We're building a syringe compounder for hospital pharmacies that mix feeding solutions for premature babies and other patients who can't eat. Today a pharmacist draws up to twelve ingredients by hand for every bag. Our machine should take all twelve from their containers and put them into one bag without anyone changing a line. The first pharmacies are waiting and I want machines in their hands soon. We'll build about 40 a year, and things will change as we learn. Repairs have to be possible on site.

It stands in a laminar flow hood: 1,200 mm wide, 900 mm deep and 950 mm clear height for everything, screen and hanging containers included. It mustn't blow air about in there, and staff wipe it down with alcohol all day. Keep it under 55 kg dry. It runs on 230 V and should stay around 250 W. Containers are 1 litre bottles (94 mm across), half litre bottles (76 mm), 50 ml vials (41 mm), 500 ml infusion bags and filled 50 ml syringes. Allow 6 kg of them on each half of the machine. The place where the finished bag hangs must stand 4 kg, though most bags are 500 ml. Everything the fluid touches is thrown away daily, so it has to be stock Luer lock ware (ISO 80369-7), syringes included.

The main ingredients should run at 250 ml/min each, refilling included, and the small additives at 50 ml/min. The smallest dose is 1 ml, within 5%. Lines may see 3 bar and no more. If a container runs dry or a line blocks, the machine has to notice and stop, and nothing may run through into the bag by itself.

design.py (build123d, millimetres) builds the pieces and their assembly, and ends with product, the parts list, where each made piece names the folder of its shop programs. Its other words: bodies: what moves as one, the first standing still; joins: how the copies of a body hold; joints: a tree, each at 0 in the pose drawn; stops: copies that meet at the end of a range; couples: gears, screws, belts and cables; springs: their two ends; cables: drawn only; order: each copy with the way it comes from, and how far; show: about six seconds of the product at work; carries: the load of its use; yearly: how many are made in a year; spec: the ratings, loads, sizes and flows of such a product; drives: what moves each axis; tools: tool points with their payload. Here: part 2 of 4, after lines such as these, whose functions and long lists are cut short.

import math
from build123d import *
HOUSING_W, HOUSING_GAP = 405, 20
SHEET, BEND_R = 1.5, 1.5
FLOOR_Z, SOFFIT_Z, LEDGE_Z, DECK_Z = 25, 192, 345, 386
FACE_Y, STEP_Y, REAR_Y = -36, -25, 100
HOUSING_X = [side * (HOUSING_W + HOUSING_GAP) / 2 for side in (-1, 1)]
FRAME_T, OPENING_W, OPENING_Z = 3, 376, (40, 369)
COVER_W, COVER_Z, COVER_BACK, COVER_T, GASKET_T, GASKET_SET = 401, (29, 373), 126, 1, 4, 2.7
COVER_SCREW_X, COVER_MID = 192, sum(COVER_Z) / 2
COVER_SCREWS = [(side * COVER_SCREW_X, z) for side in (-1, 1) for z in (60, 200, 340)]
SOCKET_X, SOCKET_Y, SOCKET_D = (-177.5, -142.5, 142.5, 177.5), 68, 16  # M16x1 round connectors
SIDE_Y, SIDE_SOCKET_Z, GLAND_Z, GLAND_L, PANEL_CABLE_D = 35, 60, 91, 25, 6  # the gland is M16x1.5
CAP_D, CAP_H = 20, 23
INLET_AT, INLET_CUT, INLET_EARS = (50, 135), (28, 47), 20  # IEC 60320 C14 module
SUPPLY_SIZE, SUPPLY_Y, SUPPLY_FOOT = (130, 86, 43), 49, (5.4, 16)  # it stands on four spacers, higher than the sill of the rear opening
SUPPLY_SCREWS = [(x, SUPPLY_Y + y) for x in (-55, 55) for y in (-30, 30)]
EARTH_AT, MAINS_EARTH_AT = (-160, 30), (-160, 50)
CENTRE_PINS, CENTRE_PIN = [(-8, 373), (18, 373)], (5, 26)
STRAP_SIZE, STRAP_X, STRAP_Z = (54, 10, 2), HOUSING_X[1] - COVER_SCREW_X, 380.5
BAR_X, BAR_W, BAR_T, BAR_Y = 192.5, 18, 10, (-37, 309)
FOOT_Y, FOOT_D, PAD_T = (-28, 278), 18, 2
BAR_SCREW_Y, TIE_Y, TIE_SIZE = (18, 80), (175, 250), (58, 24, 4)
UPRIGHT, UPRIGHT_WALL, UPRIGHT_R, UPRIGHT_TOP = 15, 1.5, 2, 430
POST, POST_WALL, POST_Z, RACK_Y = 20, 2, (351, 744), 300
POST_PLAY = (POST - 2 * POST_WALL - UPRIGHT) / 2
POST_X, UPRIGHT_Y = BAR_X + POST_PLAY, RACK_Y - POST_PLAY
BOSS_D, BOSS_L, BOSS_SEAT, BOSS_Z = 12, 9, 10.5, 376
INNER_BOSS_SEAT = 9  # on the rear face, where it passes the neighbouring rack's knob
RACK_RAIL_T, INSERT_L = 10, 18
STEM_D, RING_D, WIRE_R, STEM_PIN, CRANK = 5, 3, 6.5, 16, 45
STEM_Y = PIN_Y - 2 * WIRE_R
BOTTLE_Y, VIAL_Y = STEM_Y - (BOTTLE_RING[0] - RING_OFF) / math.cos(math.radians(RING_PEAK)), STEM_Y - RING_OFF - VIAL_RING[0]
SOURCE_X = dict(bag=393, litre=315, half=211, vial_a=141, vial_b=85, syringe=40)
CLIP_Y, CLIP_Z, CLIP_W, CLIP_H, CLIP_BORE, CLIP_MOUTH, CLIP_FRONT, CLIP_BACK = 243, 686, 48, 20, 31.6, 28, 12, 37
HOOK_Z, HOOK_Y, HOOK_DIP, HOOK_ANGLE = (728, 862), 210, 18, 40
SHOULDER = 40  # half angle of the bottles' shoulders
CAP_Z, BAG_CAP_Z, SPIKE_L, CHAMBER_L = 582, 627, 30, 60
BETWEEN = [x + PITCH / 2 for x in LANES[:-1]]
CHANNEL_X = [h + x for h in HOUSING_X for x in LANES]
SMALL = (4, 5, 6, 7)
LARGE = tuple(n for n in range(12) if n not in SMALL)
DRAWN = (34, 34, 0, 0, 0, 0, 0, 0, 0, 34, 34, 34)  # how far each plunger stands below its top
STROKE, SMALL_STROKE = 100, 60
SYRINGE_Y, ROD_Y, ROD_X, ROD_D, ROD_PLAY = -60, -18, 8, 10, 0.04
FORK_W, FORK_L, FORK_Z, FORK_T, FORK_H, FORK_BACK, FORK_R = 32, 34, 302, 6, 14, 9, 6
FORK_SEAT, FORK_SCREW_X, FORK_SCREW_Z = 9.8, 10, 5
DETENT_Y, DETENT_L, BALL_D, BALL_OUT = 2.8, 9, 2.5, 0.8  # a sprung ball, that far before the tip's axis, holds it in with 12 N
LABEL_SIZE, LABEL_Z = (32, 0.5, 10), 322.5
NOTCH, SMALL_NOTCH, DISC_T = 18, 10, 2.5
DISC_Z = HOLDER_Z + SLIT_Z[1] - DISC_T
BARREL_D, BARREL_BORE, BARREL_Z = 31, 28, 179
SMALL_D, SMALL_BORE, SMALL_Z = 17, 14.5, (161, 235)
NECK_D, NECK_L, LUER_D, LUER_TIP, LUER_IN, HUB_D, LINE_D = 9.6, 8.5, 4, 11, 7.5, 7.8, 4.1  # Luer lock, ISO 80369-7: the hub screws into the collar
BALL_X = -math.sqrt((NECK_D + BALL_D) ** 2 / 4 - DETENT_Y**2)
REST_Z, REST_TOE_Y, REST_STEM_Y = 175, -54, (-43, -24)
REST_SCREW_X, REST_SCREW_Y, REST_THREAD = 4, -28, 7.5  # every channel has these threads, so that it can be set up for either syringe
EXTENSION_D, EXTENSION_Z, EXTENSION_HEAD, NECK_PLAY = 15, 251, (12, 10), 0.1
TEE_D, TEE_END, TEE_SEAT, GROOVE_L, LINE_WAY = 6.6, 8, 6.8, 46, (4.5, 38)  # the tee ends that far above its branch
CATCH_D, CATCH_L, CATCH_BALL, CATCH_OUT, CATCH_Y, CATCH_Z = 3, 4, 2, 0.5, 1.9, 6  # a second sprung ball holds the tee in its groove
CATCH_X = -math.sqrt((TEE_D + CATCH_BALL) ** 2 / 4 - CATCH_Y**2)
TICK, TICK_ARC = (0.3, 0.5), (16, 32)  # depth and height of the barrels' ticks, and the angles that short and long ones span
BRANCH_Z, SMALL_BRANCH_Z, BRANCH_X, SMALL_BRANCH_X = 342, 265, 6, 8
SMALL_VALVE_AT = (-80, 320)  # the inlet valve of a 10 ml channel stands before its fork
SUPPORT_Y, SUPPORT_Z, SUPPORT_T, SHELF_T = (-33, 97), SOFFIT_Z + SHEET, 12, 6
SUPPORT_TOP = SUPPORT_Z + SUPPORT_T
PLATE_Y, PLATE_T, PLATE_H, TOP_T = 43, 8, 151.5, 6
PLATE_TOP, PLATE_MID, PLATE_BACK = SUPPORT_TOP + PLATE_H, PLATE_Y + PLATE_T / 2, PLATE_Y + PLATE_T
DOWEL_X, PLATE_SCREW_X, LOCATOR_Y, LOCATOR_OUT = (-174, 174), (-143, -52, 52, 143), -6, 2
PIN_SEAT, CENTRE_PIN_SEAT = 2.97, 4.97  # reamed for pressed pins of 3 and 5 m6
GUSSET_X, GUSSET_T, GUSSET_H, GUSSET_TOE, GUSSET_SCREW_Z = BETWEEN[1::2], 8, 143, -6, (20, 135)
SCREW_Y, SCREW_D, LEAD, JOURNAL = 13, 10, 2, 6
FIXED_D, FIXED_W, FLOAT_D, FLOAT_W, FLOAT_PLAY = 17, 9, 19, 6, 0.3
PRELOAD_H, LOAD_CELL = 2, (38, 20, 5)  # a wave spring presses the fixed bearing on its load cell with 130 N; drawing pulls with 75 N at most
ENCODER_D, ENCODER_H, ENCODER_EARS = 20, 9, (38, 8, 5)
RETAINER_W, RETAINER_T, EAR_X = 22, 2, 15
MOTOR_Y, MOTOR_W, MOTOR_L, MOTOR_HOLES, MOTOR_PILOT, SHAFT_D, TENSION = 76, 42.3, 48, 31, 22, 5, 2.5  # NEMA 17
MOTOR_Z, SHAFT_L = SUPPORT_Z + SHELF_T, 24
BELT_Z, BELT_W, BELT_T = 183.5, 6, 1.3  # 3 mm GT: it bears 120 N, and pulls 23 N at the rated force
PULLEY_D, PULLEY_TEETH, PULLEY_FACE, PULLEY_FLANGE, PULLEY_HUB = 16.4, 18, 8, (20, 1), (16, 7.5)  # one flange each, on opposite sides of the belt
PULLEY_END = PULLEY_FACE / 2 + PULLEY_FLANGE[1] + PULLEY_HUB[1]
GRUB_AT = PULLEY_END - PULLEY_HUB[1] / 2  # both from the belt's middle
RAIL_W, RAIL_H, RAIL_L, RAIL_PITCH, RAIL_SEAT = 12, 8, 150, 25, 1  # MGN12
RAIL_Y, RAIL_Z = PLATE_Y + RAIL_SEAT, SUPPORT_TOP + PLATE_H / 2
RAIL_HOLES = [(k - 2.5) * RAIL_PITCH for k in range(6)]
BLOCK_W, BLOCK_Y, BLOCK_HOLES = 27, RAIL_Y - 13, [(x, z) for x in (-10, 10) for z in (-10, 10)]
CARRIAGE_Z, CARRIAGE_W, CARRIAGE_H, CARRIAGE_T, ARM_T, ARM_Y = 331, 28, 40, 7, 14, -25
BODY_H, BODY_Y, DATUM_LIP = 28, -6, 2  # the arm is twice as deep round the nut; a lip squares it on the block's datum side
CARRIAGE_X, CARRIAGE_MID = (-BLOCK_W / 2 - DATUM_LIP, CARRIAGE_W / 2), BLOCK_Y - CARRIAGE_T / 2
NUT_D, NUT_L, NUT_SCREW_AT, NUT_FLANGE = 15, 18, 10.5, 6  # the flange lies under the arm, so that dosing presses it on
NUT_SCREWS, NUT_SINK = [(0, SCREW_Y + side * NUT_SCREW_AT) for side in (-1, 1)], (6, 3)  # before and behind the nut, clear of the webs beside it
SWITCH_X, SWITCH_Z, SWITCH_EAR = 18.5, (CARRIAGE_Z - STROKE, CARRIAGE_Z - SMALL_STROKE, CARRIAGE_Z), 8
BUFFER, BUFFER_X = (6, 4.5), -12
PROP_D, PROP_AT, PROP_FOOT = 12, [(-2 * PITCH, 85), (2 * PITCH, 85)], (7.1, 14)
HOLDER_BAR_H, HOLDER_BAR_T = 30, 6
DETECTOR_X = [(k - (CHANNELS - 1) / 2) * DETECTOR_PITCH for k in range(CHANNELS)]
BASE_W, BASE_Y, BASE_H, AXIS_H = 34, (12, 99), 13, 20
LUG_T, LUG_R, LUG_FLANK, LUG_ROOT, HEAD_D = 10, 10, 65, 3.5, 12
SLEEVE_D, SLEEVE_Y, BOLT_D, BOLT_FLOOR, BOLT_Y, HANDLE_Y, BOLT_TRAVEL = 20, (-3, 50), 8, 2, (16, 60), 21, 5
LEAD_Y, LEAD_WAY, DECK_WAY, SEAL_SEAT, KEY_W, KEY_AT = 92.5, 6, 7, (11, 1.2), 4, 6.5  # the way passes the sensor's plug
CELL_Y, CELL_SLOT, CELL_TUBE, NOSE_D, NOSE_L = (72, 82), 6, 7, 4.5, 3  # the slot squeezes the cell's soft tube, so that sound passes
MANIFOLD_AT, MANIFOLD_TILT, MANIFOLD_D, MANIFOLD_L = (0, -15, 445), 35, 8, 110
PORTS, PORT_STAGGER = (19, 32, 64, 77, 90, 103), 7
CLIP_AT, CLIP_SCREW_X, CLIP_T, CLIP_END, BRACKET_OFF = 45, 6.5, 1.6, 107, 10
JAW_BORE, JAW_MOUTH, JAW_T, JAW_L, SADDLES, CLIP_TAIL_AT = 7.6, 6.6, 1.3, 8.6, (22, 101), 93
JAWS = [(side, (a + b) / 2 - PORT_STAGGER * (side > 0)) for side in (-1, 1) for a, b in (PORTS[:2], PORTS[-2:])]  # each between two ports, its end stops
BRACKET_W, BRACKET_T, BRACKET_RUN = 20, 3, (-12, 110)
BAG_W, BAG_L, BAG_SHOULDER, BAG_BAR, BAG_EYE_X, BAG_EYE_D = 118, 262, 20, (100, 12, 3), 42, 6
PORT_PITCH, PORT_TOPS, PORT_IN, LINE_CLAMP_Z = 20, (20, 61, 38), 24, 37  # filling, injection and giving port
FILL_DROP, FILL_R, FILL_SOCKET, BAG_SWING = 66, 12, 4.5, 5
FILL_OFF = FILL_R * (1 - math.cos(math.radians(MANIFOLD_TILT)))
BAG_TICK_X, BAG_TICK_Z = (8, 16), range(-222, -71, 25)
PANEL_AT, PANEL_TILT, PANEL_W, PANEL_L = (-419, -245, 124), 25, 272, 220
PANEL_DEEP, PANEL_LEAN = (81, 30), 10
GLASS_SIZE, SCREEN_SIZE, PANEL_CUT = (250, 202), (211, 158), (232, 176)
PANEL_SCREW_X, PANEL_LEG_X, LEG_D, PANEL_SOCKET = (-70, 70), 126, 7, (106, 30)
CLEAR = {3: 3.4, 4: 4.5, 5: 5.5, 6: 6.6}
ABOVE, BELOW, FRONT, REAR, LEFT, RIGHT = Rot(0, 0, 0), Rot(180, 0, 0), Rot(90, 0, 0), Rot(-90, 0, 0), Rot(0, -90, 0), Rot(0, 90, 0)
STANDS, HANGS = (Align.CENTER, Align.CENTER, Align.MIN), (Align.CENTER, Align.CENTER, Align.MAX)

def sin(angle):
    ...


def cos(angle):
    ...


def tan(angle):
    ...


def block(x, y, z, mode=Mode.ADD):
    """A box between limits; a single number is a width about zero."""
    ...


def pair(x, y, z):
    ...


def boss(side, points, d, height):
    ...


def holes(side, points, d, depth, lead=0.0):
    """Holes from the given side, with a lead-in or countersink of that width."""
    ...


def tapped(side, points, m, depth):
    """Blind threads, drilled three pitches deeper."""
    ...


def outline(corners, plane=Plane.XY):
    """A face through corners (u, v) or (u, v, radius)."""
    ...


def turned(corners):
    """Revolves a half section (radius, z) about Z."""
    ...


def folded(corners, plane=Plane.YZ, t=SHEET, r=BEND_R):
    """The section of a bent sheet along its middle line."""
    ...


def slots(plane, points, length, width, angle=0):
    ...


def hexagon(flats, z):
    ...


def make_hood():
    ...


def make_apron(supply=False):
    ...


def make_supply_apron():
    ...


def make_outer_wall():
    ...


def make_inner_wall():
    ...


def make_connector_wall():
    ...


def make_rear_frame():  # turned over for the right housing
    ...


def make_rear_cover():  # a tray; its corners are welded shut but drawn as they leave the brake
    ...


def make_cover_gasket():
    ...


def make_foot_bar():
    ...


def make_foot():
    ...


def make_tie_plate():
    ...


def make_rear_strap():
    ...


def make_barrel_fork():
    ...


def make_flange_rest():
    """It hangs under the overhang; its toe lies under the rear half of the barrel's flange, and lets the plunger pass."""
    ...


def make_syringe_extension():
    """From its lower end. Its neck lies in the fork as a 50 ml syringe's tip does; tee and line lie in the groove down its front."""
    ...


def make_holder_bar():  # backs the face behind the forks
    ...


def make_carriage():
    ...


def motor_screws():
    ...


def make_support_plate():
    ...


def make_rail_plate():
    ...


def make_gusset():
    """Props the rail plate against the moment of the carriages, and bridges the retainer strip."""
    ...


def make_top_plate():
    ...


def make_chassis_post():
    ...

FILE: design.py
def clip_plan():
    w = CLIP_W / 2
    return [(-w, -CLIP_FRONT, 4), (w, -CLIP_FRONT, 4), (w, 12, 10), (7, CLIP_BACK, 4), (-7, CLIP_BACK, 4), (-w, 12, 10)]


def make_syringe_clip():
    with BuildPart() as clip:
        extrude(outline(clip_plan()), amount=CLIP_H, dir=(0, 0, 1))
        holes(ABOVE, [(0, 0, CLIP_H)], CLIP_BORE, CLIP_H)
        block(CLIP_MOUTH, (-CLIP_FRONT, 0), (0, CLIP_H), Mode.SUBTRACT)
        holes(ABOVE, [(0, STEM_Y - CLIP_Y, CLIP_H)], STEM_D + 0.1, CLIP_H)
        holes(REAR, [(0, CLIP_BACK, CLIP_H / 2)], 3, CLIP_BACK - STEM_Y + CLIP_Y)
    return clip.part


# ---------------------------------------------------------------- manifold bracket
def on_manifold(station, behind=0):
    """(y, z) of a point that far down the manifold and that far behind its axis."""
    return (MANIFOLD_AT[1] - station * sin(MANIFOLD_TILT) + behind * cos(MANIFOLD_TILT), MANIFOLD_AT[2] - station * cos(MANIFOLD_TILT) - behind * sin(MANIFOLD_TILT))


SLOPE = Rot(90 - MANIFOLD_TILT, 0, 0)  # +Z is square to the bracket, +Y runs up the manifold


def centre_block_profile():
    low, high = (on_manifold(s, BRACKET_OFF + BRACKET_T) for s in (CLIP_AT + 17, CLIP_AT - 17))
    return [(-20, 364), (28, 364), (28, DECK_Z), (-6, high[1]), high, low]


def make_centre_block():  # fills the gap between the housings
    with BuildPart() as centre:
        extrude(outline(centre_block_profile(), Plane.YZ), amount=HOUSING_GAP / 2, both=True)
        holes(RIGHT, [(HOUSING_GAP / 2, *p) for p in CENTRE_PINS], CENTRE_PIN_SEAT, HOUSING_GAP, lead=0.3)
        tapped(SLOPE, pair(CLIP_SCREW_X, *on_manifold(CLIP_AT, BRACKET_OFF + BRACKET_T)), 3, 8.5)
    return centre.part


def make_bag_bracket():
    """The sloping strip under the manifold's clip, about its two screws."""
    with BuildPart() as bracket:
        block(BRACKET_W, tuple(CLIP_AT - s for s in BRACKET_RUN), (-BRACKET_T, 0))
        fillet(bracket.edges().filter_by(Axis.Z), 4)
        holes(ABOVE, pair(CLIP_SCREW_X, 0, 0), CLEAR[3], BRACKET_T)
        holes(ABOVE, [(0, CLIP_AT - CLIP_TAIL_AT, 0)], 3, BRACKET_T)
    return bracket.part


def make_manifold_clip():
    """Two pairs of jaws on a screwed strip; the manifold runs along Y, and its axis is BRACKET_OFF up."""
    inner, outer, lip, top = JAW_BORE / 2, JAW_BORE / 2 + JAW_T, JAW_MOUTH / 2, BRACKET_OFF + 4.5
    jaw = [(inner, CLIP_T), (outer, CLIP_T), (outer, top), (outer - 0.8, top), (lip, BRACKET_OFF + 2.2), (lip, BRACKET_OFF), (inner, BRACKET_OFF)]
    with BuildPart() as clip:
        block(BRACKET_W, (CLIP_AT - CLIP_END, CLIP_AT - BRACKET_RUN[0]), (0, CLIP_T))
        fillet(clip.edges().filter_by(Axis.Z), 4)
        for side, s in JAWS:
            extrude(outline([(side * x, z) for x, z in jaw], Plane.XZ.offset(s - CLIP_AT)), amount=JAW_L / 2, both=True)
        holes(FRONT, [(0, CLIP_AT - CLIP_END, BRACKET_OFF)], JAW_BORE, CLIP_END)
        for s in SADDLES:
            block(4, (CLIP_AT - s - CLIP_T / 2, CLIP_AT - s + CLIP_T / 2), (CLIP_T, BRACKET_OFF - MANIFOLD_D / 2))
        holes(BELOW, [*pair(CLIP_SCREW_X, 0, 0), (0, CLIP_AT - CLIP_TAIL_AT, 0)], CLEAR[3], CLIP_T)
    return clip.part


# ---------------------------------------------------------------- touch panel
PANEL = Pos(*PANEL_AT) * Rot(PANEL_TILT, 0, 0)
PANEL_BACK, PANEL_FRONT = Rot(-90 - PANEL_LEAN, 0, 0), Rot(90 - PANEL_LEAN, 0, 0)
PANEL_SLOPE = math.degrees(math.atan2(PANEL_DEEP[0] - PANEL_DEEP[1], PANEL_L - (PANEL_DEEP[0] - PANEL_DEEP[1]) * tan(PANEL_LEAN)))
PANEL_UNDER = Rot(180 - PANEL_SLOPE, 0, 0)
PANEL_SCREW_DEEP = (PANEL_DEEP[0] - 14, PANEL_DEEP[1] - 12)
PANEL_LEG_AT, PANEL_PAD_AT = 30, 199  # down the face


def on_back(deep, inside=0):
    """(y, z) on the panel's leaning back wall, that far below the face and that far inside."""
    return (-deep * tan(PANEL_LEAN) - inside * cos(PANEL_LEAN), -deep + inside * sin(PANEL_LEAN))


def on_front(deep, inside=0):
    """The same on the front wall, which is parallel to it."""
    y, z = on_back(deep, -inside)
    return (y - PANEL_L, z)


def on_floor(down, inside=0):
    """(y, z) on the panel's underside, that far down the face and that far inside."""
    return (-down + inside * sin(PANEL_SLOPE), -PANEL_DEEP[1] + (on_front(PANEL_DEEP[1])[0] + down) * tan(PANEL_SLOPE) + inside * cos(PANEL_SLOPE))


def make_panel_case():  # its corners are welded shut but drawn as they leave the brake
    w, m, out, gap = PANEL_W / 2, SHEET / 2, BEND_R + SHEET, SHEET + 0.2
    top, low = tan(45 + PANEL_LEAN / 2), tan(45 - PANEL_LEAN / 2)
    with BuildPart() as case:
        extrude(folded([on_front(PANEL_DEEP[1], m), (m * low - PANEL_L, -m), (-m * top, -m), on_back(PANEL_DEEP[0], m)]), amount=w - out, both=True)
        extrude(folded([(m - w, -2 * out), (m - w, -m), (w - m, -m), (w - m, -2 * out)], Plane.XZ.offset(out * top)), amount=PANEL_L - out * (top + low), dir=(0, -1, 0))
        for side in (-1, 1):
            cheek = [(out * low - PANEL_L, -out), (-out * top, -out), (-out * top, -2 * out), on_back(PANEL_DEEP[0], gap), on_front(PANEL_DEEP[1], gap), (out * low - PANEL_L, -2 * out)]
            extrude(outline(cheek, Plane.YZ.offset(side * (w - m))), amount=m, both=True)
        block(PANEL_CUT[0], (-(PANEL_L + PANEL_CUT[1]) / 2, -(PANEL_L - PANEL_CUT[1]) / 2), (-SHEET, 0), Mode.SUBTRACT)
        holes(PANEL_BACK, [(PANEL_SOCKET[0], *on_back(PANEL_SOCKET[1]))], SOCKET_D + 0.3, SHEET)
        for side, points in zip((PANEL_BACK, PANEL_FRONT), panel_screws()):
            holes(side, points, CLEAR[3], SHEET)
    return case.part


def panel_screws(inside=0):
    """Their places on the back wall and on the front wall, that far inside."""
    return [[(x, *wall(deep, inside)) for x in PANEL_SCREW_X] for wall, deep in zip((on_back, on_front), PANEL_SCREW_DEEP)]


def make_panel_floor():
    inside, floor = 1.5 * SHEET, Axis((0, *on_floor(0, SHEET / 2)), (0, -cos(PANEL_SLOPE), sin(PANEL_SLOPE)))
    heel, toe = (floor.intersect(Axis((0, *wall(0, inside)), (0, -sin(PANEL_LEAN), -cos(PANEL_LEAN)))) for wall in (on_back, on_front))
    with BuildPart() as tray:
        extrude(folded([on_front(PANEL_SCREW_DEEP[1] - 7, inside), (toe.Y, toe.Z), (heel.Y, heel.Z), on_back(PANEL_SCREW_DEEP[0] - 7, inside)]), amount=PANEL_W / 2 - SHEET - 0.3, both=True)
        for side, points in zip((PANEL_BACK, PANEL_FRONT), panel_screws(SHEET)):
            holes(side, points, 4.2, SHEET)
        holes(PANEL_UNDER, [(side * PANEL_LEG_X, *on_floor(PANEL_LEG_AT)) for side in (-1, 1)], 5.4, SHEET)
    return tray.part


def height_over_bench(down):
    """How far the bench lies from the panel's underside, square to it."""
    return (PANEL * Pos(0, *on_floor(down))).position.Z / cos(PANEL_TILT - PANEL_SLOPE)


LEG_L = round(height_over_bench(PANEL_LEG_AT) + LEG_D / 2 * (1 - 1 / cos(PANEL_TILT - PANEL_SLOPE)), 1)


def make_panel_leg():
    r = LEG_D / 2
    with BuildPart() as leg:
        turned([(0, -6), (1.5, -6), (2, -5.5), (2, -1.2), (1.5, -1.2), (1.5, 0), (r, 0), (r, LEG_L - r), (0, LEG_L - r)])
        with Locations((0, 0, LEG_L - r)):
            Sphere(r)
    return leg.part


# ---------------------------------------------------------------- bought: fasteners
def screw(kind, m, length):
    r, tip = m / 2, 0.12 * m
    head = {"ISO4762": {3: 2.75, 4: 3.5, 5: 4.25}.get(m, 0), "ISO7380": 0.95 * m, "ISO10642": 1.12 * m, "ISO4026": r}[kind]
    top = {"ISO4762": [(r, 0), (head, 0), (head, 0.9 * m), (0.9 * head, m), (0, m)],
           "ISO7380": [(r, 0), (head, 0), (head, 0.08 * m), (0.9 * head, 0.22 * m), (0.4 * head, 0.55 * m), (0, 0.55 * m)],
           "ISO10642": [(r, r - head), (head, 0), (0, 0)], "ISO4026": [(r, 0), (0, 0)]}[kind]
    with BuildPart() as part:
        turned([(0, -length), (r - tip, -length), (r, tip - length), *top])
        extrude(hexagon({"ISO4762": 0.8, "ISO4026": 0.5}.get(kind, 0.62) * m, top[-1][1]), amount=-0.45 * m, mode=Mode.SUBTRACT)
    return part.part


def lathe_form(corners):
    with BuildPart() as part:
        turned(corners)
    return part.part


def ring(bore, d, z0, z1):
    return lathe_form([(bore / 2, z0), (d / 2, z0), (d / 2, z1), (bore / 2, z1)])


def dowel(d, length):
    r = d / 2
    return lathe_form([(0, 0), (r - 0.3, 0), (r, 0.3), (r, length - 0.3), (r - 0.3, length), (0, length)])


def pad(d, h):
    return lathe_form([(0, 0), (d / 2, 0), (0.42 * d, -h), (0, -h)])


def clinch_nut(m, shank, d, h=2):
    return lathe_form([(m / 2, -0.9), (shank / 2, -0.9), (shank / 2, 0), (d / 2, 0), (d / 2, h), (m / 2, h)])


def nut(m, flats, h):
    with BuildPart() as part:
        extrude(hexagon(flats, 0), amount=h)
        holes(BELOW, [(0, 0, 0)], m, h)
    return part.part


def locknut():
    with BuildPart() as part:
        extrude(hexagon(10, 0), amount=7)
        revolve(outline([(3, 0), (5, 0), (5.8, 0.6), (5.8, 4.6), (5, 5.2), (4.7, 5.2), (4, 7), (3, 7)], Plane.XZ), Axis.Z, mode=Mode.INTERSECT)
    return part.part


def e_clip():
    with BuildPart() as part:
        turned([(2.5, 0), (5.5, 0), (5.5, 0.7), (2.5, 0.7)])
        block((0, 6), 4.2, (0, 0.7), Mode.SUBTRACT)
    return part.part


def spacer(m, flats, length):
    with BuildPart() as part:
        extrude(hexagon(flats, 0), amount=length)
        boss(BELOW, [(0, 0, 0)], m, 6)
        holes(ABOVE, [(0, 0, length)], m, 2 * m)
    return part.part


def knurled_screw(m, length, d, h):
    with BuildPart() as part:
        turned([(0, -length), (m / 2 - 0.5, -length), (m / 2, 0.5 - length), (m / 2, 0), (d / 2 - 0.5, 0), (d / 2, 0.5), (d / 2, h - 0.5), (d / 2 - 0.5, h), (0, h)])
        with PolarLocations(d / 2, 12):
            Box(0.8, 0.8, 2 * h, rotation=(0, 0, 45), mode=Mode.SUBTRACT)
    return part.part


def tommy_screw():
    with BuildPart() as part:
        turned([(0, -12), (2, -12), (2.5, -11.5), (2.5, 0), (4.5, 0), (4.5, 7), (0, 7)])
        boss(RIGHT, [(-16, 0, 3.5)], 3.5, 32)
    return part.part


def tube_insert(bore):
    with BuildPart() as part:
        block(bore, bore, (-INSERT_L, 0))
        chamfer(part.edges().filter_by(Axis.Z), 1)
        holes(ABOVE, [(0, 0, 0)], 6, INSERT_L)
    return part.part


def grommet(hole, bore, length):
    r = hole / 2 + 0.03
    return lathe_form([(bore / 2, -length), (r, -length), (r, 0), (r + 1, 0), (r + 1, 1), (bore / 2, 1)])


def deck_bush():
    r, bore = DECK_WAY / 2 + 0.1, LEAD_WAY / 2
    return lathe_form([(bore, -3), (r - 0.3, -3), (r, -2), (r, 0), (5, 0), (5, 1.5), (bore, 1.5)])


def stud_buffer():
    d, h = BUFFER
    return lathe_form([(0, -5), (1.5, -5), (1.5, 0), (d / 2, 0), (0.42 * d, h), (0, h)])


def detent():
    """From its mouth, which lies behind the ball."""
    with BuildPart() as part:
        turned([(0, -DETENT_L), (2, -DETENT_L), (2, 0), (BALL_D / 2 + 0.02, 0), (BALL_D / 2 + 0.02, -3), (0, -3)])
        extrude(hexagon(2, -DETENT_L), amount=2, mode=Mode.SUBTRACT)
    return part.part


def catch():
    """From its mouth, like the detent."""
    r, pocket = CATCH_D / 2, CATCH_BALL / 2 + 0.02
    return lathe_form([(0, -CATCH_L), (r, -CATCH_L), (r, -0.2), (r - 0.2, 0), (pocket, 0), (pocket, -CATCH_BALL - 0.3), (0, -CATCH_BALL - 0.3)])


def ring_terminal():
    with BuildPart() as part:
        boss(ABOVE, [(0, 0, 0)], 8, 0.8)
        block((0, 8), 4, (0, 0.8))
        boss(RIGHT, [(7, 0, 2.4)], 4.5, 8)
        holes(BELOW, [(0, 0, 0)], 4.3, 0.8)
    return part.part


def plain_box(x, y, z):
    with BuildPart() as part:
        block(x, y, z)
    return part.part


def stepper():
    with BuildPart() as part:
        block(MOTOR_W, MOTOR_W, (0, MOTOR_L))
        chamfer(part.edges().filter_by(Axis.Z), 4)
        boss(BELOW, [(0, 0, 0)], MOTOR_PILOT, 2)
        block(16, (MOTOR_W / 2, MOTOR_W / 2 + 5), (MOTOR_L - 10, MOTOR_L - 3))
        holes(BELOW, [(0, 0, -2)], SHAFT_D + 0.1, MOTOR_L)
        holes(BELOW, [(0, 0, 9)], 22.4, 30)
        holes(BELOW, [(*p, 0) for p in motor_screws()], 3, 5)
    return part.part


def stepper_shaft():
    with BuildPart() as part:
        boss(ABOVE, [(0, 0, -SHAFT_L)], SHAFT_D, SHAFT_L + MOTOR_L - 3)
        boss(ABOVE, [(0, 0, 9.2)], 22, 29.6)
        block(SHAFT_D, (2, SHAFT_D), (-SHAFT_L, -4), Mode.SUBTRACT)
    return part.part


def pulley():
    """About the belt's middle, hub down."""
    with BuildPart() as part:
        with BuildSketch():
            Circle(PULLEY_D / 2)
            with PolarLocations(PULLEY_D / 2, PULLEY_TEETH):
                Rectangle(2.2, 1.7, mode=Mode.SUBTRACT)
        extrude(amount=PULLEY_FACE / 2, both=True)
        boss(BELOW, [(0, 0, -PULLEY_FACE / 2)], *PULLEY_FLANGE)
        boss(ABOVE, [(0, 0, -PULLEY_END)], *PULLEY_HUB)
        holes(BELOW, [(0, 0, -PULLEY_END)], SHAFT_D, 2 * PULLEY_END)
        holes(REAR, [(0, PULLEY_HUB[0] / 2, -GRUB_AT)], 3, PULLEY_HUB[0] / 2)
    return part.part


def belt():
    with BuildPart() as part:
        with BuildSketch():
            SlotCenterToCenter(MOTOR_Y - SCREW_Y, PULLEY_D + 2 * BELT_T, rotation=90)
            SlotCenterToCenter(MOTOR_Y - SCREW_Y, PULLEY_D, rotation=90, mode=Mode.SUBTRACT)
        extrude(amount=BELT_W / 2, both=True)
    return part.part


def lead_screw():
    """From the top of the support plate."""
    end, step, j = BELT_Z - PULLEY_END - SUPPORT_TOP, BELT_Z + PULLEY_FACE / 2 - SUPPORT_TOP, JOURNAL / 2
    top, groove = PLATE_H - ENCODER_H - 1.5, PLATE_H + FLOAT_W + FLOAT_PLAY
    with BuildPart() as part:
        turned([(0, end), (SHAFT_D / 2 - 0.4, end), (SHAFT_D / 2, end + 0.4), (SHAFT_D / 2, step), (j, step), (j, -PRELOAD_H), (SCREW_D / 2, -PRELOAD_H), (SCREW_D / 2, top), (j, top),
                (j, groove), (2.5, groove), (2.5, groove + 0.75), (j, groove + 0.75), (j, groove + 1.6), (j - 0.3, groove + 1.9), (0, groove + 1.9)])
        block(SHAFT_D, (-SHAFT_D, -2), (end, end + 12), Mode.SUBTRACT)
    return part.part


def lead_nut():
    with BuildPart() as part:
        extrude(slots(Plane.XY, [(0, 0)], CARRIAGE_W, NUT_D + 0.6), amount=-NUT_FLANGE)
        boss(ABOVE, [(0, 0, 0)], NUT_D, NUT_L)
        holes(ABOVE, [(0, 0, NUT_L)], SCREW_D + 0.1, NUT_L + NUT_FLANGE)
        holes(ABOVE, pair(NUT_SCREW_AT, 0, 0), 3, NUT_FLANGE)
    return part.part


def load_cell():
    """Its pilot stands in the bore and carries the bearing's outer ring; a socket spanner reaches the locknut through it."""
    length, width, height = LOAD_CELL
    with BuildPart() as part:
        extrude(slots(Plane.XY, [(0, 0)], length, width), amount=-height)
        boss(ABOVE, [(0, 0, 0)], FIXED_D - 0.2, SUPPORT_T - FIXED_W - PRELOAD_H)
        holes(BELOW, [(0, 0, -height)], 13, SUPPORT_T)
        holes(BELOW, [(0, 0, -height)], 16, height - 1)
        holes(ABOVE, pair(EAR_X, 0, 0), CLEAR[3], height)
    return part.part


def encoder():
    with BuildPart() as part:
        extrude(slots(Plane.XY, [(0, 0)], *ENCODER_EARS[:2]), amount=-ENCODER_EARS[2])
        boss(BELOW, [(0, 0, 0)], ENCODER_D, ENCODER_H)
        holes(ABOVE, [(0, 0, 0)], 15, ENCODER_H - 1.5)
        holes(ABOVE, [(0, 0, 0)], JOURNAL + 1, ENCODER_H)
        holes(ABOVE, pair(EAR_X, 0, 0), 3, ENCODER_EARS[2])
    return part.part


def guide_rail():
    with BuildPart() as part:
        block(RAIL_W, (-RAIL_H, 0), RAIL_L)
        for side in (-1, 1):
            block((side * 5, side * 6), (-6.5, -4.5), RAIL_L, Mode.SUBTRACT)
        holes(FRONT, [(0, -RAIL_H, z) for z in RAIL_HOLES], 3.5, RAIL_H)
        holes(FRONT, [(0, -RAIL_H, z) for z in RAIL_HOLES], 6, 4.5)
    return part.part


def guide_block():
    with BuildPart() as part:
        block(BLOCK_W, (-13, -3), 45.4)
        block(RAIL_W + 0.1, (-RAIL_H - 0.05, -3), 45.4, Mode.SUBTRACT)
        for side in (-1, 1):
            block((side * 5.05, side * 7), (-6.45, -4.55), 45.4)
        holes(FRONT, [(x, -13, z) for x, z in BLOCK_HOLES], 3, 3.6)
    return part.part


def limit_switch():
    gap = CARRIAGE_MID - PLATE_Y
    with BuildPart() as part:
        block((-3.5, 4.5), (gap - 6.5, 0), 6)
        block((-3.5, 2), (gap - 2.5, gap + 2.5), 6, Mode.SUBTRACT)
        block((-3.5, 4.5), (-3, 0), (0, SWITCH_EAR + 4))
        boss(REAR, [(0, 0, 0)], 3, 2)
        holes(REAR, [(0, 0, SWITCH_EAR)], 3.2, 3)
    return part.part


# ---------------------------------------------------------------- bought: electrics
def round_socket():
    t = SOCKET_D / 2
    with BuildPart() as part:
        turned([(0, -13), (6, -13), (6, -9), (t, -9), (t, 0), (CAP_D / 2, 0), (CAP_D / 2, 2), (t, 2), (t, 13), (t - 1.5, 13), (t - 1.5, 10), (0, 10)])
    return part.part


def round_plug():
    r, t = CAP_D / 2, SOCKET_D / 2
    with BuildPart() as part:
        turned([(t, 0), (r, 0), (r, 17), (r - 1.5, 18), (r - 1.5, 21), (r - 0.5, 22), (r - 0.5, 42), (t - 1, 45), (t - 1, 47), (t, 47.5), (t, 52), (4.2, 53), (4.2, 40), (0, 40), (0, 11.5), (t, 11.5)])
        with Locations((0, 0, 8.5), (0, 0, 32)):
            with PolarLocations(r + 1.2, 8):
                Cylinder(2.2, 13, mode=Mode.SUBTRACT)
    return part.part


def blanking_plug():
    r, t = CAP_D / 2, SOCKET_D / 2
    with BuildPart() as part:
        turned([(t, 0), (r, 0), (r, 39), (t, 41), (t, 42.5), (r - 1, 43), (r - 1, 46), (r - 1.5, 46.5), (0, 46.5), (0, 11.5), (t, 11.5)])
        with Locations((0, 0, 6)):
            with PolarLocations(r + 1.2, 8):
                Cylinder(2.2, 9, mode=Mode.SUBTRACT)
    return part.part


def cable_gland():
    r, t, bore = CAP_D / 2, SOCKET_D / 2, PANEL_CABLE_D / 2
    with BuildPart() as part:
        turned([(bore, -8), (t, -8), (t, 0), (r, 0), (r, GLAND_L - 1), (r - 1, GLAND_L), (bore, GLAND_L)])
        for side in (-1, 1):  # spanner flats
            block((side * (r - 1), side * r), CAP_D, (3, 12), Mode.SUBTRACT)
    return part.part


def mains_inlet():
    w, h = (size - 0.3 for size in INLET_CUT)
    with BuildPart() as part:
        block((-SHEET - 2, 45), w, h)
        block((0, 5), 2 * INLET_EARS + 9, h + 6)  # the flange presses the panel seal on the wall all round
        block((-SHEET - 2, 12), 23.5, (-20, -4), Mode.SUBTRACT)
        block((-SHEET - 4, 0), 19, (8, 20))
        holes(LEFT, [(0, side * INLET_EARS, 0) for side in (-1, 1)], 3, 5)
    return part.part


def power_supply():
    length, width, height = SUPPLY_SIZE
    with BuildPart() as part:
        block(length, width, (0, height))
        for side in (-1, 1):
            block((side * (length / 2 - 10), side * length / 2), 44, (20, height), Mode.SUBTRACT)
        extrude(slots(Plane.XY.offset(height), [(10 * k, 0) for k in range(-4, 5)], 60, 4, 90), amount=-2, mode=Mode.SUBTRACT)
        holes(BELOW, [(x, y - SUPPLY_Y, 0) for x, y in SUPPLY_SCREWS], 3, 5)
    return part.part


def transducer():
    """Along Z from the lug's back face, nose down, key toward +Y; sender and receiver face each other across the slot."""
    nose, depth, half = CELL_Y[0] - BASE_Y[1], CELL_Y[1] - CELL_Y[0], CELL_SLOT / 2
    slot = [(half, HEAD_D / 2), (half, -3.5), (half + 1.4, -HEAD_D / 2)]
    with BuildPart() as part:
        turned([(0, nose), (HEAD_D / 2, nose), (HEAD_D / 2, 0), (9, 0), (9, 20), (8, 21), (0, 21)])
        extrude(outline([*slot, *[(-x, y) for x, y in slot[::-1]]], Plane.XY.offset(nose)), amount=depth, both=True, mode=Mode.SUBTRACT)
        boss(BELOW, [(0, KEY_AT, 0)], KEY_W - 0.1, 3)
    return part.part


def panel_computer():
    with BuildPart() as part:
        with BuildSketch():
            RectangleRounded(*GLASS_SIZE, 4)
        extrude(amount=2)
        block(PANEL_CUT[0] - 1, PANEL_CUT[1] - 1, (-18, 0))
        block(160, (-10, 80), (-34, -18))
        block(*(size + 2 for size in SCREEN_SIZE), (1, 2), Mode.SUBTRACT)
    return part.part

# ---------------------------------------------------------------- bought: the single-use set
def barrel(d, bore, length, wings, ml, ticks):
    """ticks: their number, and how many make a long one."""
    r, b, n, hub = d / 2, bore / 2, NECK_D / 2, HUB_D / 2 + 0.05
    tip, pitch = length + LUER_TIP, 1000 * ml / (math.pi * b**2) / ticks[0]
    with BuildPart() as part:
        extrude(slots(Plane.XY, [(0, 0)], wings, d + 2), amount=2)
        turned([(0, 0), (r, 0), (r, length - 5), (r / 2 + 1, length), (n, length), (n, length + NECK_L), (hub, length + NECK_L), (hub, length + 2), (LUER_D / 2, length + 2), (LUER_D / 2, tip), (0, tip)])
        revolve(outline([(0, 0), (b, 0), (b, length - 5.5), (b / 2, length - 1), (1.2, length - 1), (1.2, tip), (0, tip)], Plane.XZ), Axis.Z, mode=Mode.SUBTRACT)
        for long, arc in enumerate(TICK_ARC):
            with BuildSketch(Plane.XZ.rotated((0, 0, -90))) as marks:
                with Locations(*[(r, length - 6 - k * pitch) for k in range(ticks[0] + 1) if (k % ticks[1] == 0) == long]):
                    Rectangle(2 * TICK[0], TICK[1])
            revolve(marks.sketch, Axis.Z, arc, mode=Mode.SUBTRACT)
    return part.part


PISTON_AT, SMALL_PISTON_AT = 131, 73  # over the plunger's disc


def plunger(disc, neck, ribs, length):
    with BuildPart() as part:
        boss(ABOVE, [(0, 0, 0)], disc, DISC_T)
        for plane in (Plane.XZ, Plane.YZ):
            half = [(neck / 2, DISC_T), (neck / 2, 6.5), (ribs / 2, 8), (ribs / 2, length)]
            extrude(outline([*half, *[(-u, v) for u, v in half[::-1]]], plane), amount=0.8, both=True)
        boss(BELOW, [(0, 0, length)], ribs + 1, 2)
        boss(ABOVE, [(0, 0, length)], SMALL_BORE - 0.06 if ribs < SMALL_BORE else 12, 6)
    return part.part


def piston():
    r = BARREL_BORE / 2
    return lathe_form([(5.8, 0), (r, 0), (r, 3), (r - 1, 5), (r - 1, 9.5), (r, 11.5), (r, 14.5), (6.5, 19.4), (0, 19.4), (0, 6), (5.8, 6)])


def flute(radius, z, length, count=8):
    """Grip flutes round a part, from z up."""
    with Locations((0, 0, z)):
        with PolarLocations(radius + 0.6, count):
            Cylinder(1.2, length, align=STANDS, mode=Mode.SUBTRACT)


# A female Luer hub on a syringe's cone, from the syringe's shoulder: half a section, from its bore round to the end of the collar
LUER_HUB = [(1.5, LUER_TIP), (LUER_D / 2, LUER_TIP), (LUER_D / 2, LUER_TIP - LUER_IN), (HUB_D / 2, LUER_TIP - LUER_IN), (HUB_D / 2, NECK_L + 0.5)]


def valve_tee(branch, out):
    with BuildPart() as part:
        turned([*LUER_HUB, (TEE_D / 2, NECK_L + 2), (TEE_D / 2, branch + TEE_END), (1.5, branch + TEE_END)])
        boss(RIGHT, [(2, 0, branch)], LUER_D, out + 5)
        holes(RIGHT, [(out + 7, 0, branch)], 2.5, out + 7)
    return part.part


def source_connector():
    return lathe_form([*LUER_HUB, (6, NECK_L + 0.5), (6, 11), (4.5, 12), (4.5, 16), (6, 17), (6, 19), (3, 20), (3, 22), (1.5, 22)])


def luer_connector(tail=2.2):
    with BuildPart() as part:
        turned([(2, 0), (5, 0), (5.5, 1), (5.5, 11), (3.3, 13), (3.3, 15), (tail, 15.5), (tail, 20), (1.5, 20), (1.5, 7), (2, 7)])
        flute(5.5, 2, 11, 6)
    return part.part


def port_cap(d, h):
    return lathe_form([(2, 0), (d / 2, 0), (d / 2 - 0.5, h), (0, h), (0, 7), (2, 7)])


def injection_port():
    return lathe_form([(3, -10), (4, -10), (6, -3), (7, -3), (7, 9), (5, 9), (5, 8), (0, 8), (0, 7), (2, 7), (2, 0), (3, 0)])


def measuring_cell():
    """A boss for the bolt, and a thin-walled tube that stands in the transducer's slot."""
    first, second = CELL_PORTS
    with BuildPart() as part:
        boss(REAR, [(0, BOLT_Y[1], 0)], 13, CELL_Y[0] - BOLT_Y[1])
        block(CELL_SLOT - 1, (CELL_Y[0], second), 8)
        boss(ABOVE, [(0, first, 0)], 5, 13)
        boss(ABOVE, [(0, second, -4.5)], CELL_TUBE, 17.5)
        with Locations((0, second, -4.5)):
            Cone(CELL_SLOT / 2 - 0.5, CELL_TUBE / 2, 1.8, align=HANGS)
        holes(FRONT, [(0, BOLT_Y[1], 0)], NOSE_D + 0.3, NOSE_L + 0.3, lead=0.5)
        holes(ABOVE, [(0, first, 13)], 3, 14.5)
        holes(ABOVE, [(0, second, 13)], LINE_D, 17)
        holes(REAR, [(0, second, 0)], 2.6, second - first)
    return part.part


CELL_PORTS = (BOLT_Y[1] + 7, CELL_Y[1] - 4)
PORT_STATIONS = [(side, s - PORT_STAGGER * (side > 0)) for side in (-1, 1) for s in PORTS]


def manifold():
    with BuildPart() as part:
        turned([(0, -2), (2, -2), (2, 5), (MANIFOLD_D / 2, 5), (MANIFOLD_D / 2, MANIFOLD_L), (2, MANIFOLD_L), (2, MANIFOLD_L + 7), (0, MANIFOLD_L + 7)])
        for side, s in PORT_STATIONS:
            boss(RIGHT if side > 0 else LEFT, [(0, 0, s)], LUER_D, 13)
            holes(RIGHT if side > 0 else LEFT, [(13 * side, 0, s)], 2.2, 13)
        holes(BELOW, [(0, 0, -2)], 3, MANIFOLD_L + 9)
    return part.part


def bag_outline(inset=0):
    """The welded sheets, or what lies that far inside their rim."""
    w, top = BAG_W / 2 - inset, BAG_BAR[1] / 2 - 3 * inset
    half = [(w, inset - BAG_L, 16 - inset), (w, top - BAG_SHOULDER, 12), (BAG_BAR[0] / 2 - 3 - inset, top, 3)]
    return outline([(PORT_PITCH + side * x, z, r) for side in (1, -1) for x, z, r in half[::side]], Plane.XZ)


def receiving_bag():
    ports, bend = [(k * PORT_PITCH, 0, top) for k, top in enumerate(PORT_TOPS)], FILL_DROP - FILL_R * sin(MANIFOLD_TILT)
    mouth, outlet = [(0, FILL_OFF, FILL_DROP)], Rot(-MANIFOLD_TILT, 0, 0)
    with BuildPart() as part:
        extrude(bag_outline(), amount=0.6, both=True)
        extrude(bag_outline(5), amount=2.4, both=True)
        extrude(slots(Plane.XZ, [(PORT_PITCH, 0)], *BAG_BAR[:2]), amount=BAG_BAR[2] / 2, both=True)
        holes(FRONT, [(PORT_PITCH + side * BAG_EYE_X, -BAG_BAR[2] / 2, 0) for side in (-1, 1)], BAG_EYE_D, BAG_BAR[2])
        for port in ports:
            boss(BELOW, [port], 6, port[2] + PORT_IN)
        boss(ABOVE, ports[1:], LUER_D, 7)
        boss(ABOVE, [(0, 0, 0)], LINE_D, bend)
        boss(outlet, mouth, LINE_D + 2, FILL_SOCKET)
        with BuildSketch(Plane.XY.offset(bend)):
            Circle(LINE_D / 2)
            Circle(1.5, mode=Mode.SUBTRACT)
        revolve(axis=Axis((0, FILL_R, bend), (-1, 0, 0)), revolution_arc=MANIFOLD_TILT)
        extrude(bag_outline(5.6), amount=1.8, both=True, mode=Mode.SUBTRACT)
        holes(ABOVE, [(0, 0, bend)], 3, bend + PORT_IN)
        holes(outlet * BELOW, mouth, 3, 1)
        holes(outlet * BELOW, [(0, FILL_OFF + 0.5 * sin(MANIFOLD_TILT), FILL_DROP + 0.5 * cos(MANIFOLD_TILT))], 4.4, FILL_SOCKET)
        for x, _, top in ports[1:]:
            holes(ABOVE, [(x, 0, top + 7)], 2.5, top + 7 + PORT_IN)
        for z in BAG_TICK_Z:
            block(BAG_TICK_X, (-2.4, TICK[0] - 2.4), (z, z + 2 * TICK[1]), Mode.SUBTRACT)
    return part.part


def line_clamp():
    """About its two ridges. It stands open: a round loop springs the thumb lever out, and the hook at the foot of its back catches the lever when it is pressed."""
    ridge = LINE_D / 2 + 0.2
    outside = [(-19.5, -10, 1.2), (-8.5, 7, 6), (-7, 16, 7), (7, 16, 7), (7, -17, 8), (-4.5, -17, 3), (-8.3, -13.2), (-11.3, -16, 0.6), (-13, -14.2, 0.6)]
    inside = [(-7.5, -9, 0.6), (-3.6, -15, 2), (5, -15, 6), (5, -4, 3), (ridge - 0.4, 0, 0.6), (5, 4, 3), (5, 14, 5), (-5.3, 14, 5), (-6.2, 5, 4), (-ridge, 0, 0.6), (-16.8, -12.8, 1.2)]
    with BuildPart() as part:
        extrude(outline([*outside, *inside], Plane.XZ), amount=4, both=True)
        extrude(outline([(-15, -8, 0.3), (-8, 3, 0.6), (-5.4, 0, 0.6)], Plane.XZ), amount=4, both=True, mode=Mode.SUBTRACT)
        holes(ABOVE, [(0, 0, 17)], LINE_D, 35)
    return part.part


def line_tag():
    with BuildPart() as part:
        boss(ABOVE, [(0, 0, -4)], 8, 8)
        block((-16, 0), 1, 8)
        holes(BELOW, [(0, 0, -4)], LINE_D, 8)
    return part.part


def bottle(d, top, taper, neck, cap, seat, seat_z):
    """Upside down, from its cap; the shoulder lies in that seat ring, at that height."""
    r, h, wall = d / 2, top - CAP_Z, 2.5
    rise = lambda radius: seat_z - CAP_Z + (radius - seat[0] + seat[2] / 2 / cos(SHOULDER)) / tan(SHOULDER)
    return lathe_form([(2.5, 0), (cap / 2, 0, 1), (cap / 2, 5), (cap / 2 - 0.8, 6), (cap / 2, 7), (cap / 2, 11, 1), (neck / 2, 11), (neck / 2, rise(neck / 2)), (r, rise(r), d / 8), (r, h - 25), (r - taper, h, 3), (0, h),
                       (0, h - wall), (r - taper - wall, h - wall), (r - wall, h - 25), (r - wall, rise(r) + 2), (neck / 2 - wall, rise(neck / 2) + 1), (neck / 2 - wall, 8), (2.5, 8)])


def source_bag():
    eye = HOOK_Z[1] - HOOK_DIP + WIRE_R * (1 / cos(HOOK_ANGLE) - 1) + STEM_D / 2 - 6 - BAG_CAP_Z
    with BuildPart() as part:
        for rows in ([(20, 12, 12), (47, 21, 38)], [(47, 21, 38), (160, 22, 40)], [(160, 22, 40), (195, 20, 36)]):
            for z, a, b in rows:
                with BuildSketch(Plane.XY.offset(z)):
                    Ellipse(b, a, rotation=90)
            loft()
        turned([(0, 0), (15, 0), (15, 17), (19, 17), (19, 20), (0, 20)])
        extrude(outline([(-12, 195), (12, 195), (10, eye + 10, 9), (-10, eye + 10, 9)], Plane.XZ), amount=0.6, both=True)
        holes(FRONT, [(0, -1, eye)], 12, 2)
        holes(BELOW, [(0, 0, 0)], 5, 30)
    return part.part


def spike():
    with BuildPart() as part:
        turned([(1.5, -SPIKE_L), (9, -SPIKE_L), (9, -20), (7, -18), (5, -4), (7, -2), (7, 0), (2.5, 0), (2.5, 14), (1.8, 20), (1.5, 20)])
        boss(LEFT, [(-4, 0, -13)], 8, 12)
        holes(BELOW, [(0, 0, -SPIKE_L)], 16, 5)
    return part.part


def drip_chamber():
    return lathe_form([(7.2, 5), (8, 5), (8, 0), (7, 4 - CHAMBER_L), (3, 2 - CHAMBER_L), (3, -CHAMBER_L), (1.5, -CHAMBER_L), (1.5, 3 - CHAMBER_L), (6.2, 5 - CHAMBER_L), (7.2, 0)])


# ---------------------------------------------------------------- places
HOUSINGS = [Pos(x, 0, 0) for x in HOUSING_X]
LANE = [Pos(x, 0, 0) for x in CHANNEL_X]
SLIDE = [Pos(x, 0, -down) for x, down in zip(CHANNEL_X, DRAWN)]
DETECTORS = [Pos(h + x, 0, DECK_Z) for h in HOUSING_X for x in DETECTOR_X]
BARS = [Pos(h + side * BAR_X, 0, FLOOR_Z - BAR_T) for h in HOUSING_X for side in (-1, 1)]
POSTS = [Pos(h + side * POST_X, RACK_Y, 0) * Rot(0, 0, 45 - 45 * side) for h in HOUSING_X for side in (-1, 1)]
INNER, CORNER_TIP = 2, (UPRIGHT / 2 - UPRIGHT_R - POST_PLAY) / cos(45) + UPRIGHT_R
KNOBS = [at * Pos(0, 0, BOSS_Z) * Rot(0, 0, 0 if k == INNER else 45) * RIGHT for k, at in enumerate(POSTS)]
BOSSES = [at * Pos(0, 0, INNER_BOSS_SEAT if k == INNER else BOSS_SEAT) for k, at in enumerate(KNOBS)]
KNOB_TIPS = [at * Pos(0, 0, UPRIGHT / 2 - POST_PLAY if k == INNER else CORNER_TIP) for k, at in enumerate(KNOBS)]
EARTHS = [h * Pos(*p, FLOOR_Z) for h, p in (*zip(HOUSINGS, [EARTH_AT] * 2), (HOUSINGS[0], MAINS_EARTH_AT))]
SOURCES = [(kind, -x) for kind, x in SOURCE_X.items()] + [(kind, x) for kind, x in SOURCE_X.items()][::-1]
SOURCE_Y = dict(bag=HOOK_Y, litre=BOTTLE_Y, half=BOTTLE_Y, vial_a=VIAL_Y, vial_b=VIAL_Y, syringe=CLIP_Y)
SPIKES = [Pos(x, SOURCE_Y[kind], BAG_CAP_Z if kind == "bag" else CAP_Z) for kind, x in SOURCES if kind != "syringe"]
SOURCE_SYRINGES = [Pos(x, CLIP_Y, CLIP_Z + CLIP_H + 2) * BELOW for kind, x in SOURCES if kind == "syringe"]
SOURCE_PLUNGERS = [at * Pos(0, 0, DISC_Z - BARREL_Z - drawn) for at, drawn in zip(SOURCE_SYRINGES, (67, 38))]
WALL_OUT = HOUSING_X[0] - HOUSING_W / 2
SOCKETS = ([h * Pos(x, SOCKET_Y, DECK_Z) for h in HOUSINGS for x in SOCKET_X] + [Pos(WALL_OUT, SIDE_Y, SIDE_SOCKET_Z) * LEFT]
           + [PANEL * Pos(PANEL_SOCKET[0], *on_back(PANEL_SOCKET[1])) * PANEL_BACK])
SIDE, AT_PANEL = 8, 9
PLUGGED, CAPPED, GLAND = (3, 4, AT_PANEL), (0, 1, 2, 5, 6, 7), Pos(WALL_OUT, SIDE_Y, GLAND_Z) * LEFT
MANIFOLD = Pos(*MANIFOLD_AT) * Rot(180 - MANIFOLD_TILT, 0, 0)
MANIFOLD_CLIP = Pos(0, *on_manifold(CLIP_AT, BRACKET_OFF)) * SLOPE
OUTLETS = [LANE[n] * (Pos(SMALL_BRANCH_X, SYRINGE_Y, SMALL_BRANCH_Z) if n in SMALL else Pos(BRANCH_X, SYRINGE_Y, BRANCH_Z)) * RIGHT for n in range(12)]
BALLS = [at * Pos(BALL_X, SYRINGE_Y - DETENT_Y, FORK_Z + FORK_T / 2) * RIGHT for at in LANE]
RESTS, EXTENSIONS = [LANE[n] * Pos(0, SYRINGE_Y, REST_Z) for n in LARGE], [LANE[n] * Pos(0, SYRINGE_Y, EXTENSION_Z) for n in SMALL]
CATCHES = [at * Pos(CATCH_X, -CATCH_Y, CATCH_Z) * RIGHT for at in EXTENSIONS]
LOWER_SWITCH_Z = [SWITCH_Z[n in SMALL] for n in range(12)]
STOP_POST = STROKE - SMALL_STROKE
MANIFOLD_PORTS = [MANIFOLD * Pos(6 * side, 0, s) * (RIGHT if side > 0 else LEFT) for side, s in PORT_STATIONS]
VALVE_LEAN = {0: 25, 1: 18, 2: 5, 3: 0, 8: 0, 9: 0, 10: -8, 11: -20}
CHECK_VALVES = [LANE[n] * (Pos(0, *SMALL_VALVE_AT) if n in SMALL else Pos(VALVE_LEAN[n] / 5, -42, 390) * Rot(-35, VALVE_LEAN[n], 0)) for n in range(12)]
PANEL_LEGS = [PANEL * Pos(side * PANEL_LEG_X, *on_floor(PANEL_LEG_AT)) * PANEL_UNDER for side in (-1, 1)]
PANEL_MIDDLE = PANEL * Pos(0, -PANEL_L / 2, 0)
BAG = MANIFOLD * Pos(0, 0, MANIFOLD_L + 20.5) * Rot(0, 0, -BAG_SWING) * Rot(MANIFOLD_TILT - 180, 0, 0) * Pos(0, -FILL_OFF, -FILL_DROP)
TAG_Z, MARKER_L = 558, 9


def each(places, points, side=ABOVE):
    return [at * Pos(*p) * side for at in places for p in points]


def copies(piece, places):
    return [at * piece for at in places]


def pick(places, numbers):
    return [places[n] for n in numbers]


def hung(*kinds):
    return [Pos(x, 0, 0) for kind, x in SOURCES if kind in kinds]


if __name__ == "__main__":
    fixed_top = SUPPORT_TOP - PRELOAD_H
    rack = [Pos(x, RACK_Y, POST_Z[1]) for _, x in SOURCES]
    switches = [at * Pos(SWITCH_X, PLATE_Y, z) for at, low in zip(LANE, LOWER_SWITCH_Z) for z in (low, CARRIAGE_Z)]
    cap3x10, button3x6, button5x10 = screw("ISO4762", 3, 10), screw("ISO7380", 3, 6), screw("ISO7380", 5, 10)
    large_barrel, large_plunger = barrel(BARREL_D, BARREL_BORE, FORK_Z - BARREL_Z, 46, 50, (50, 5)), plunger(30, NOTCH - 2, BARREL_BORE - 2, PISTON_AT)
    assembly = Compound(children=[
        *copies(make_hood(), HOUSINGS),  # Hood
        HOUSINGS[0] * make_supply_apron(),  # Supply apron-1
        HOUSINGS[1] * make_apron(),  # Apron-1
        Pos(WALL_OUT + SHEET / 2, 0, 0) * make_connector_wall(),  # Connector wall-1
        *copies(make_inner_wall(), [Pos(side * (HOUSING_GAP + SHEET) / 2, 0, 0) for side in (-1, 1)]),  # Inner wall
        Pos(-WALL_OUT - SHEET / 2, 0, 0) * make_outer_wall(),  # Outer wall-1
        *copies(make_rear_frame(), [Pos(HOUSING_X[0], REAR_Y, 0), Pos(HOUSING_X[1], REAR_Y - FRAME_T, 0) * Rot(0, 0, 180)]),  # Rear frame
        *copies(make_cover_gasket(), each(HOUSINGS, [(0, REAR_Y, COVER_MID)], REAR)),  # Cover gasket
        *copies(spacer(3, 5.5, COVER_BACK - COVER_T - REAR_Y), each(HOUSINGS, [(x, REAR_Y, z) for x, z in COVER_SCREWS], REAR)),  # Cover spacer
        *copies(make_rear_cover(), each(HOUSINGS, [(0, COVER_BACK, COVER_MID)], REAR)),  # Rear cover
        *copies(button3x6, each(HOUSINGS, [(x, COVER_BACK, z) for x, z in COVER_SCREWS], REAR)),  # Cover screw
        *copies(clinch_nut(5, 6.4, 8.7), each(BARS, [(0, y, BAR_T + SHEET) for y in BAR_SCREW_Y])),  # Floor nut
        *copies(make_foot_bar(), BARS),  # Foot bar
        *copies(screw("ISO10642", 5, 16), each(BARS, [(0, y, 0) for y in BAR_SCREW_Y], BELOW)),  # Foot bar screw
        *copies(make_foot(), each(BARS, [(0, y, 0) for y in FOOT_Y])),  # Foot
        *copies(pad(16, PAD_T), each(BARS, [(0, y, PAD_T + BAR_T - FLOOR_Z) for y in FOOT_Y])),  # Foot pad
        *copies(make_tie_plate(), [Pos(0, y, FLOOR_Z) for y in TIE_Y]),  # Tie plate
        *copies(button5x10, each(BARS[1:3], [(0, y, BAR_T + TIE_SIZE[2]) for y in TIE_Y])),  # Tie screw
        make_centre_block(),  # Centre block-1
        *copies(dowel(*CENTRE_PIN), [Pos(-CENTRE_PIN[1] / 2, *p) * RIGHT for p in CENTRE_PINS]),  # Centre pin
        Pos(0, REAR_Y, STRAP_Z) * REAR * make_rear_strap(),  # Rear strap-1
        *copies(screw("ISO7380", 4, 6), [Pos(*p) * REAR for p in pair(STRAP_X, REAR_Y + STRAP_SIZE[2], STRAP_Z)]),  # Strap screw
        *copies(make_barrel_fork(), each(LANE, [(0, FACE_Y, FORK_Z)])),  # Barrel fork
        *copies(detent(), each(BALLS, [(0, 0, BALL_D / 2 - BALL_OUT)])),  # Detent
        *copies(Sphere(BALL_D / 2), BALLS),  # Detent ball
        *copies(make_flange_rest(), RESTS),  # Flange rest
        *copies(screw("ISO7380", 3, 25), each(RESTS, pair(REST_SCREW_X, REST_SCREW_Y - SYRINGE_Y, 0), BELOW)),  # Rest screw
        *copies(make_syringe_extension(), EXTENSIONS),  # Syringe extension
        *copies(catch(), each(CATCHES, [(0, 0, CATCH_BALL / 2 - CATCH_OUT)])),  # Tee catch
        *copies(Sphere(CATCH_BALL / 2), CATCHES),  # Tee catch ball
        *copies(make_holder_bar(), each(HOUSINGS, [(0, FACE_Y + SHEET, FORK_Z + FORK_SCREW_Z)], REAR)),  # Holder bar
        *copies(screw("ISO7380", 4, 14), each(LANE, pair(FORK_SCREW_X, FACE_Y + SHEET + HOLDER_BAR_T, FORK_Z + FORK_SCREW_Z), REAR)),  # Fork screw
        *copies(plain_box(*LABEL_SIZE), each(LANE, [(0, FACE_Y - LABEL_SIZE[1] / 2, LABEL_Z)])),  # Channel label
        *copies(ring(5.1, PROP_FOOT[0], 0, PROP_FOOT[1]), each(HOUSINGS, [(*p, FLOOR_Z) for p in PROP_AT])),  # Floor spacer
        *copies(make_chassis_post(), each(HOUSINGS, [(*p, FLOOR_Z + PROP_FOOT[1]) for p in PROP_AT])),  # Chassis post
        *copies(screw("ISO7380", 5, 25), each(HOUSINGS, [(*p, FLOOR_Z) for p in PROP_AT], BELOW)),  # Post foot screw
        *copies(screw("ISO4762", 5, 16), each(HOUSINGS, [(*p, MOTOR_Z) for p in PROP_AT])),  # Post head screw
        *copies(make_support_plate(), each(HOUSINGS, [(0, 0, SUPPORT_Z)])),  # Support plate
        *copies(screw("ISO7380", 4, 10), each(HOUSINGS, [(x, ROD_Y, SOFFIT_Z) for x in BETWEEN], BELOW)),  # Soffit screw
        *copies(make_rail_plate(), each(HOUSINGS, [(0, PLATE_Y, SUPPORT_TOP)])),  # Rail plate
        *copies(dowel(3, 12), each(HOUSINGS, [(x, PLATE_MID, SUPPORT_TOP - 7) for x in DOWEL_X])),  # Lower dowel
        *copies(dowel(3, 12), each(HOUSINGS, [(x, LOCATOR_Y, SUPPORT_Z - LOCATOR_OUT) for x in DOWEL_X])),  # Chassis pin
        *copies(screw("ISO4762", 4, 20), each(HOUSINGS, [(x, PLATE_MID, SUPPORT_Z) for x in PLATE_SCREW_X], BELOW)),  # Rail plate screw
        *copies(make_gusset(), each(HOUSINGS, [(x, 0, SUPPORT_TOP) for x in GUSSET_X])),  # Gusset
        *copies(screw("ISO10642", 4, 20), each(HOUSINGS, [(x, GUSSET_TOE, SUPPORT_Z) for x in GUSSET_X], BELOW)),  # Gusset toe screw
        *copies(screw("ISO4762", 4, 16), each(HOUSINGS, [(x, PLATE_BACK, SUPPORT_TOP + z) for x in GUSSET_X for z in GUSSET_SCREW_Z], REAR)),  # Gusset screw
        *copies(make_top_plate(), each(HOUSINGS, [(0, 0, PLATE_TOP)])),  # Top plate
        *copies(dowel(3, 12), each(HOUSINGS, [(x, PLATE_MID, PLATE_TOP - 6) for x in DOWEL_X])),  # Upper dowel
        *copies(screw("ISO10642", 4, 14), each(HOUSINGS, [(x, PLATE_MID, PLATE_TOP + TOP_T) for x in PLATE_SCREW_X])),  # Top plate screw
        *copies(guide_rail(), each(LANE, [(0, RAIL_Y, RAIL_Z)])),  # Guide rail
        *copies(cap3x10, each(LANE, [(0, RAIL_Y - 3.5, RAIL_Z + z) for z in RAIL_HOLES], FRONT)),  # Rail screw
        *copies(guide_block(), each(SLIDE, [(0, RAIL_Y, CARRIAGE_Z)])),  # Guide block
        *copies(make_carriage(), each(SLIDE, [(0, 0, CARRIAGE_Z)])),  # Carriage
        *copies(screw("ISO4762", 3, 40), each(SLIDE, [(x, BODY_Y, CARRIAGE_Z + z) for x, z in BLOCK_HOLES], FRONT)),  # Carriage screw
        *copies(dowel(3, 14), each(SLIDE, [(SWITCH_X - 13, CARRIAGE_MID, CARRIAGE_Z)], RIGHT)),  # Flag pin
        *copies(lead_screw(), each(LANE, [(0, SCREW_Y, SUPPORT_TOP)])),  # Lead screw
        *copies(lead_nut(), each(SLIDE, [(0, SCREW_Y, CARRIAGE_Z - BODY_H / 2)], Rot(0, 0, 90))),  # Lead nut
        *copies(screw("ISO4762", 3, 30), each(SLIDE, [(*p, CARRIAGE_Z + BODY_H / 2 - NUT_SINK[1]) for p in NUT_SCREWS])),  # Nut screw
        *copies(load_cell(), each(LANE, [(0, SCREW_Y, SUPPORT_Z)])),  # Load cell
        *copies(cap3x10, each(LANE, pair(EAR_X, SCREW_Y, SUPPORT_Z - LOAD_CELL[2]), BELOW)),  # Load cell screw
        *copies(ring(10.8, FIXED_D, -FIXED_W, 0), each(LANE, [(0, SCREW_Y, fixed_top)])),  # Fixed bearing outer
        *copies(ring(JOURNAL, 10.2, -FIXED_W, 0), each(LANE, [(0, SCREW_Y, fixed_top)])),  # Fixed bearing inner
        *copies(ring(13, FIXED_D - 0.4, 0, PRELOAD_H), each(LANE, [(0, SCREW_Y, fixed_top)])),  # Wave spring
        *copies(encoder(), each(LANE, [(0, SCREW_Y, PLATE_TOP)])),  # Encoder
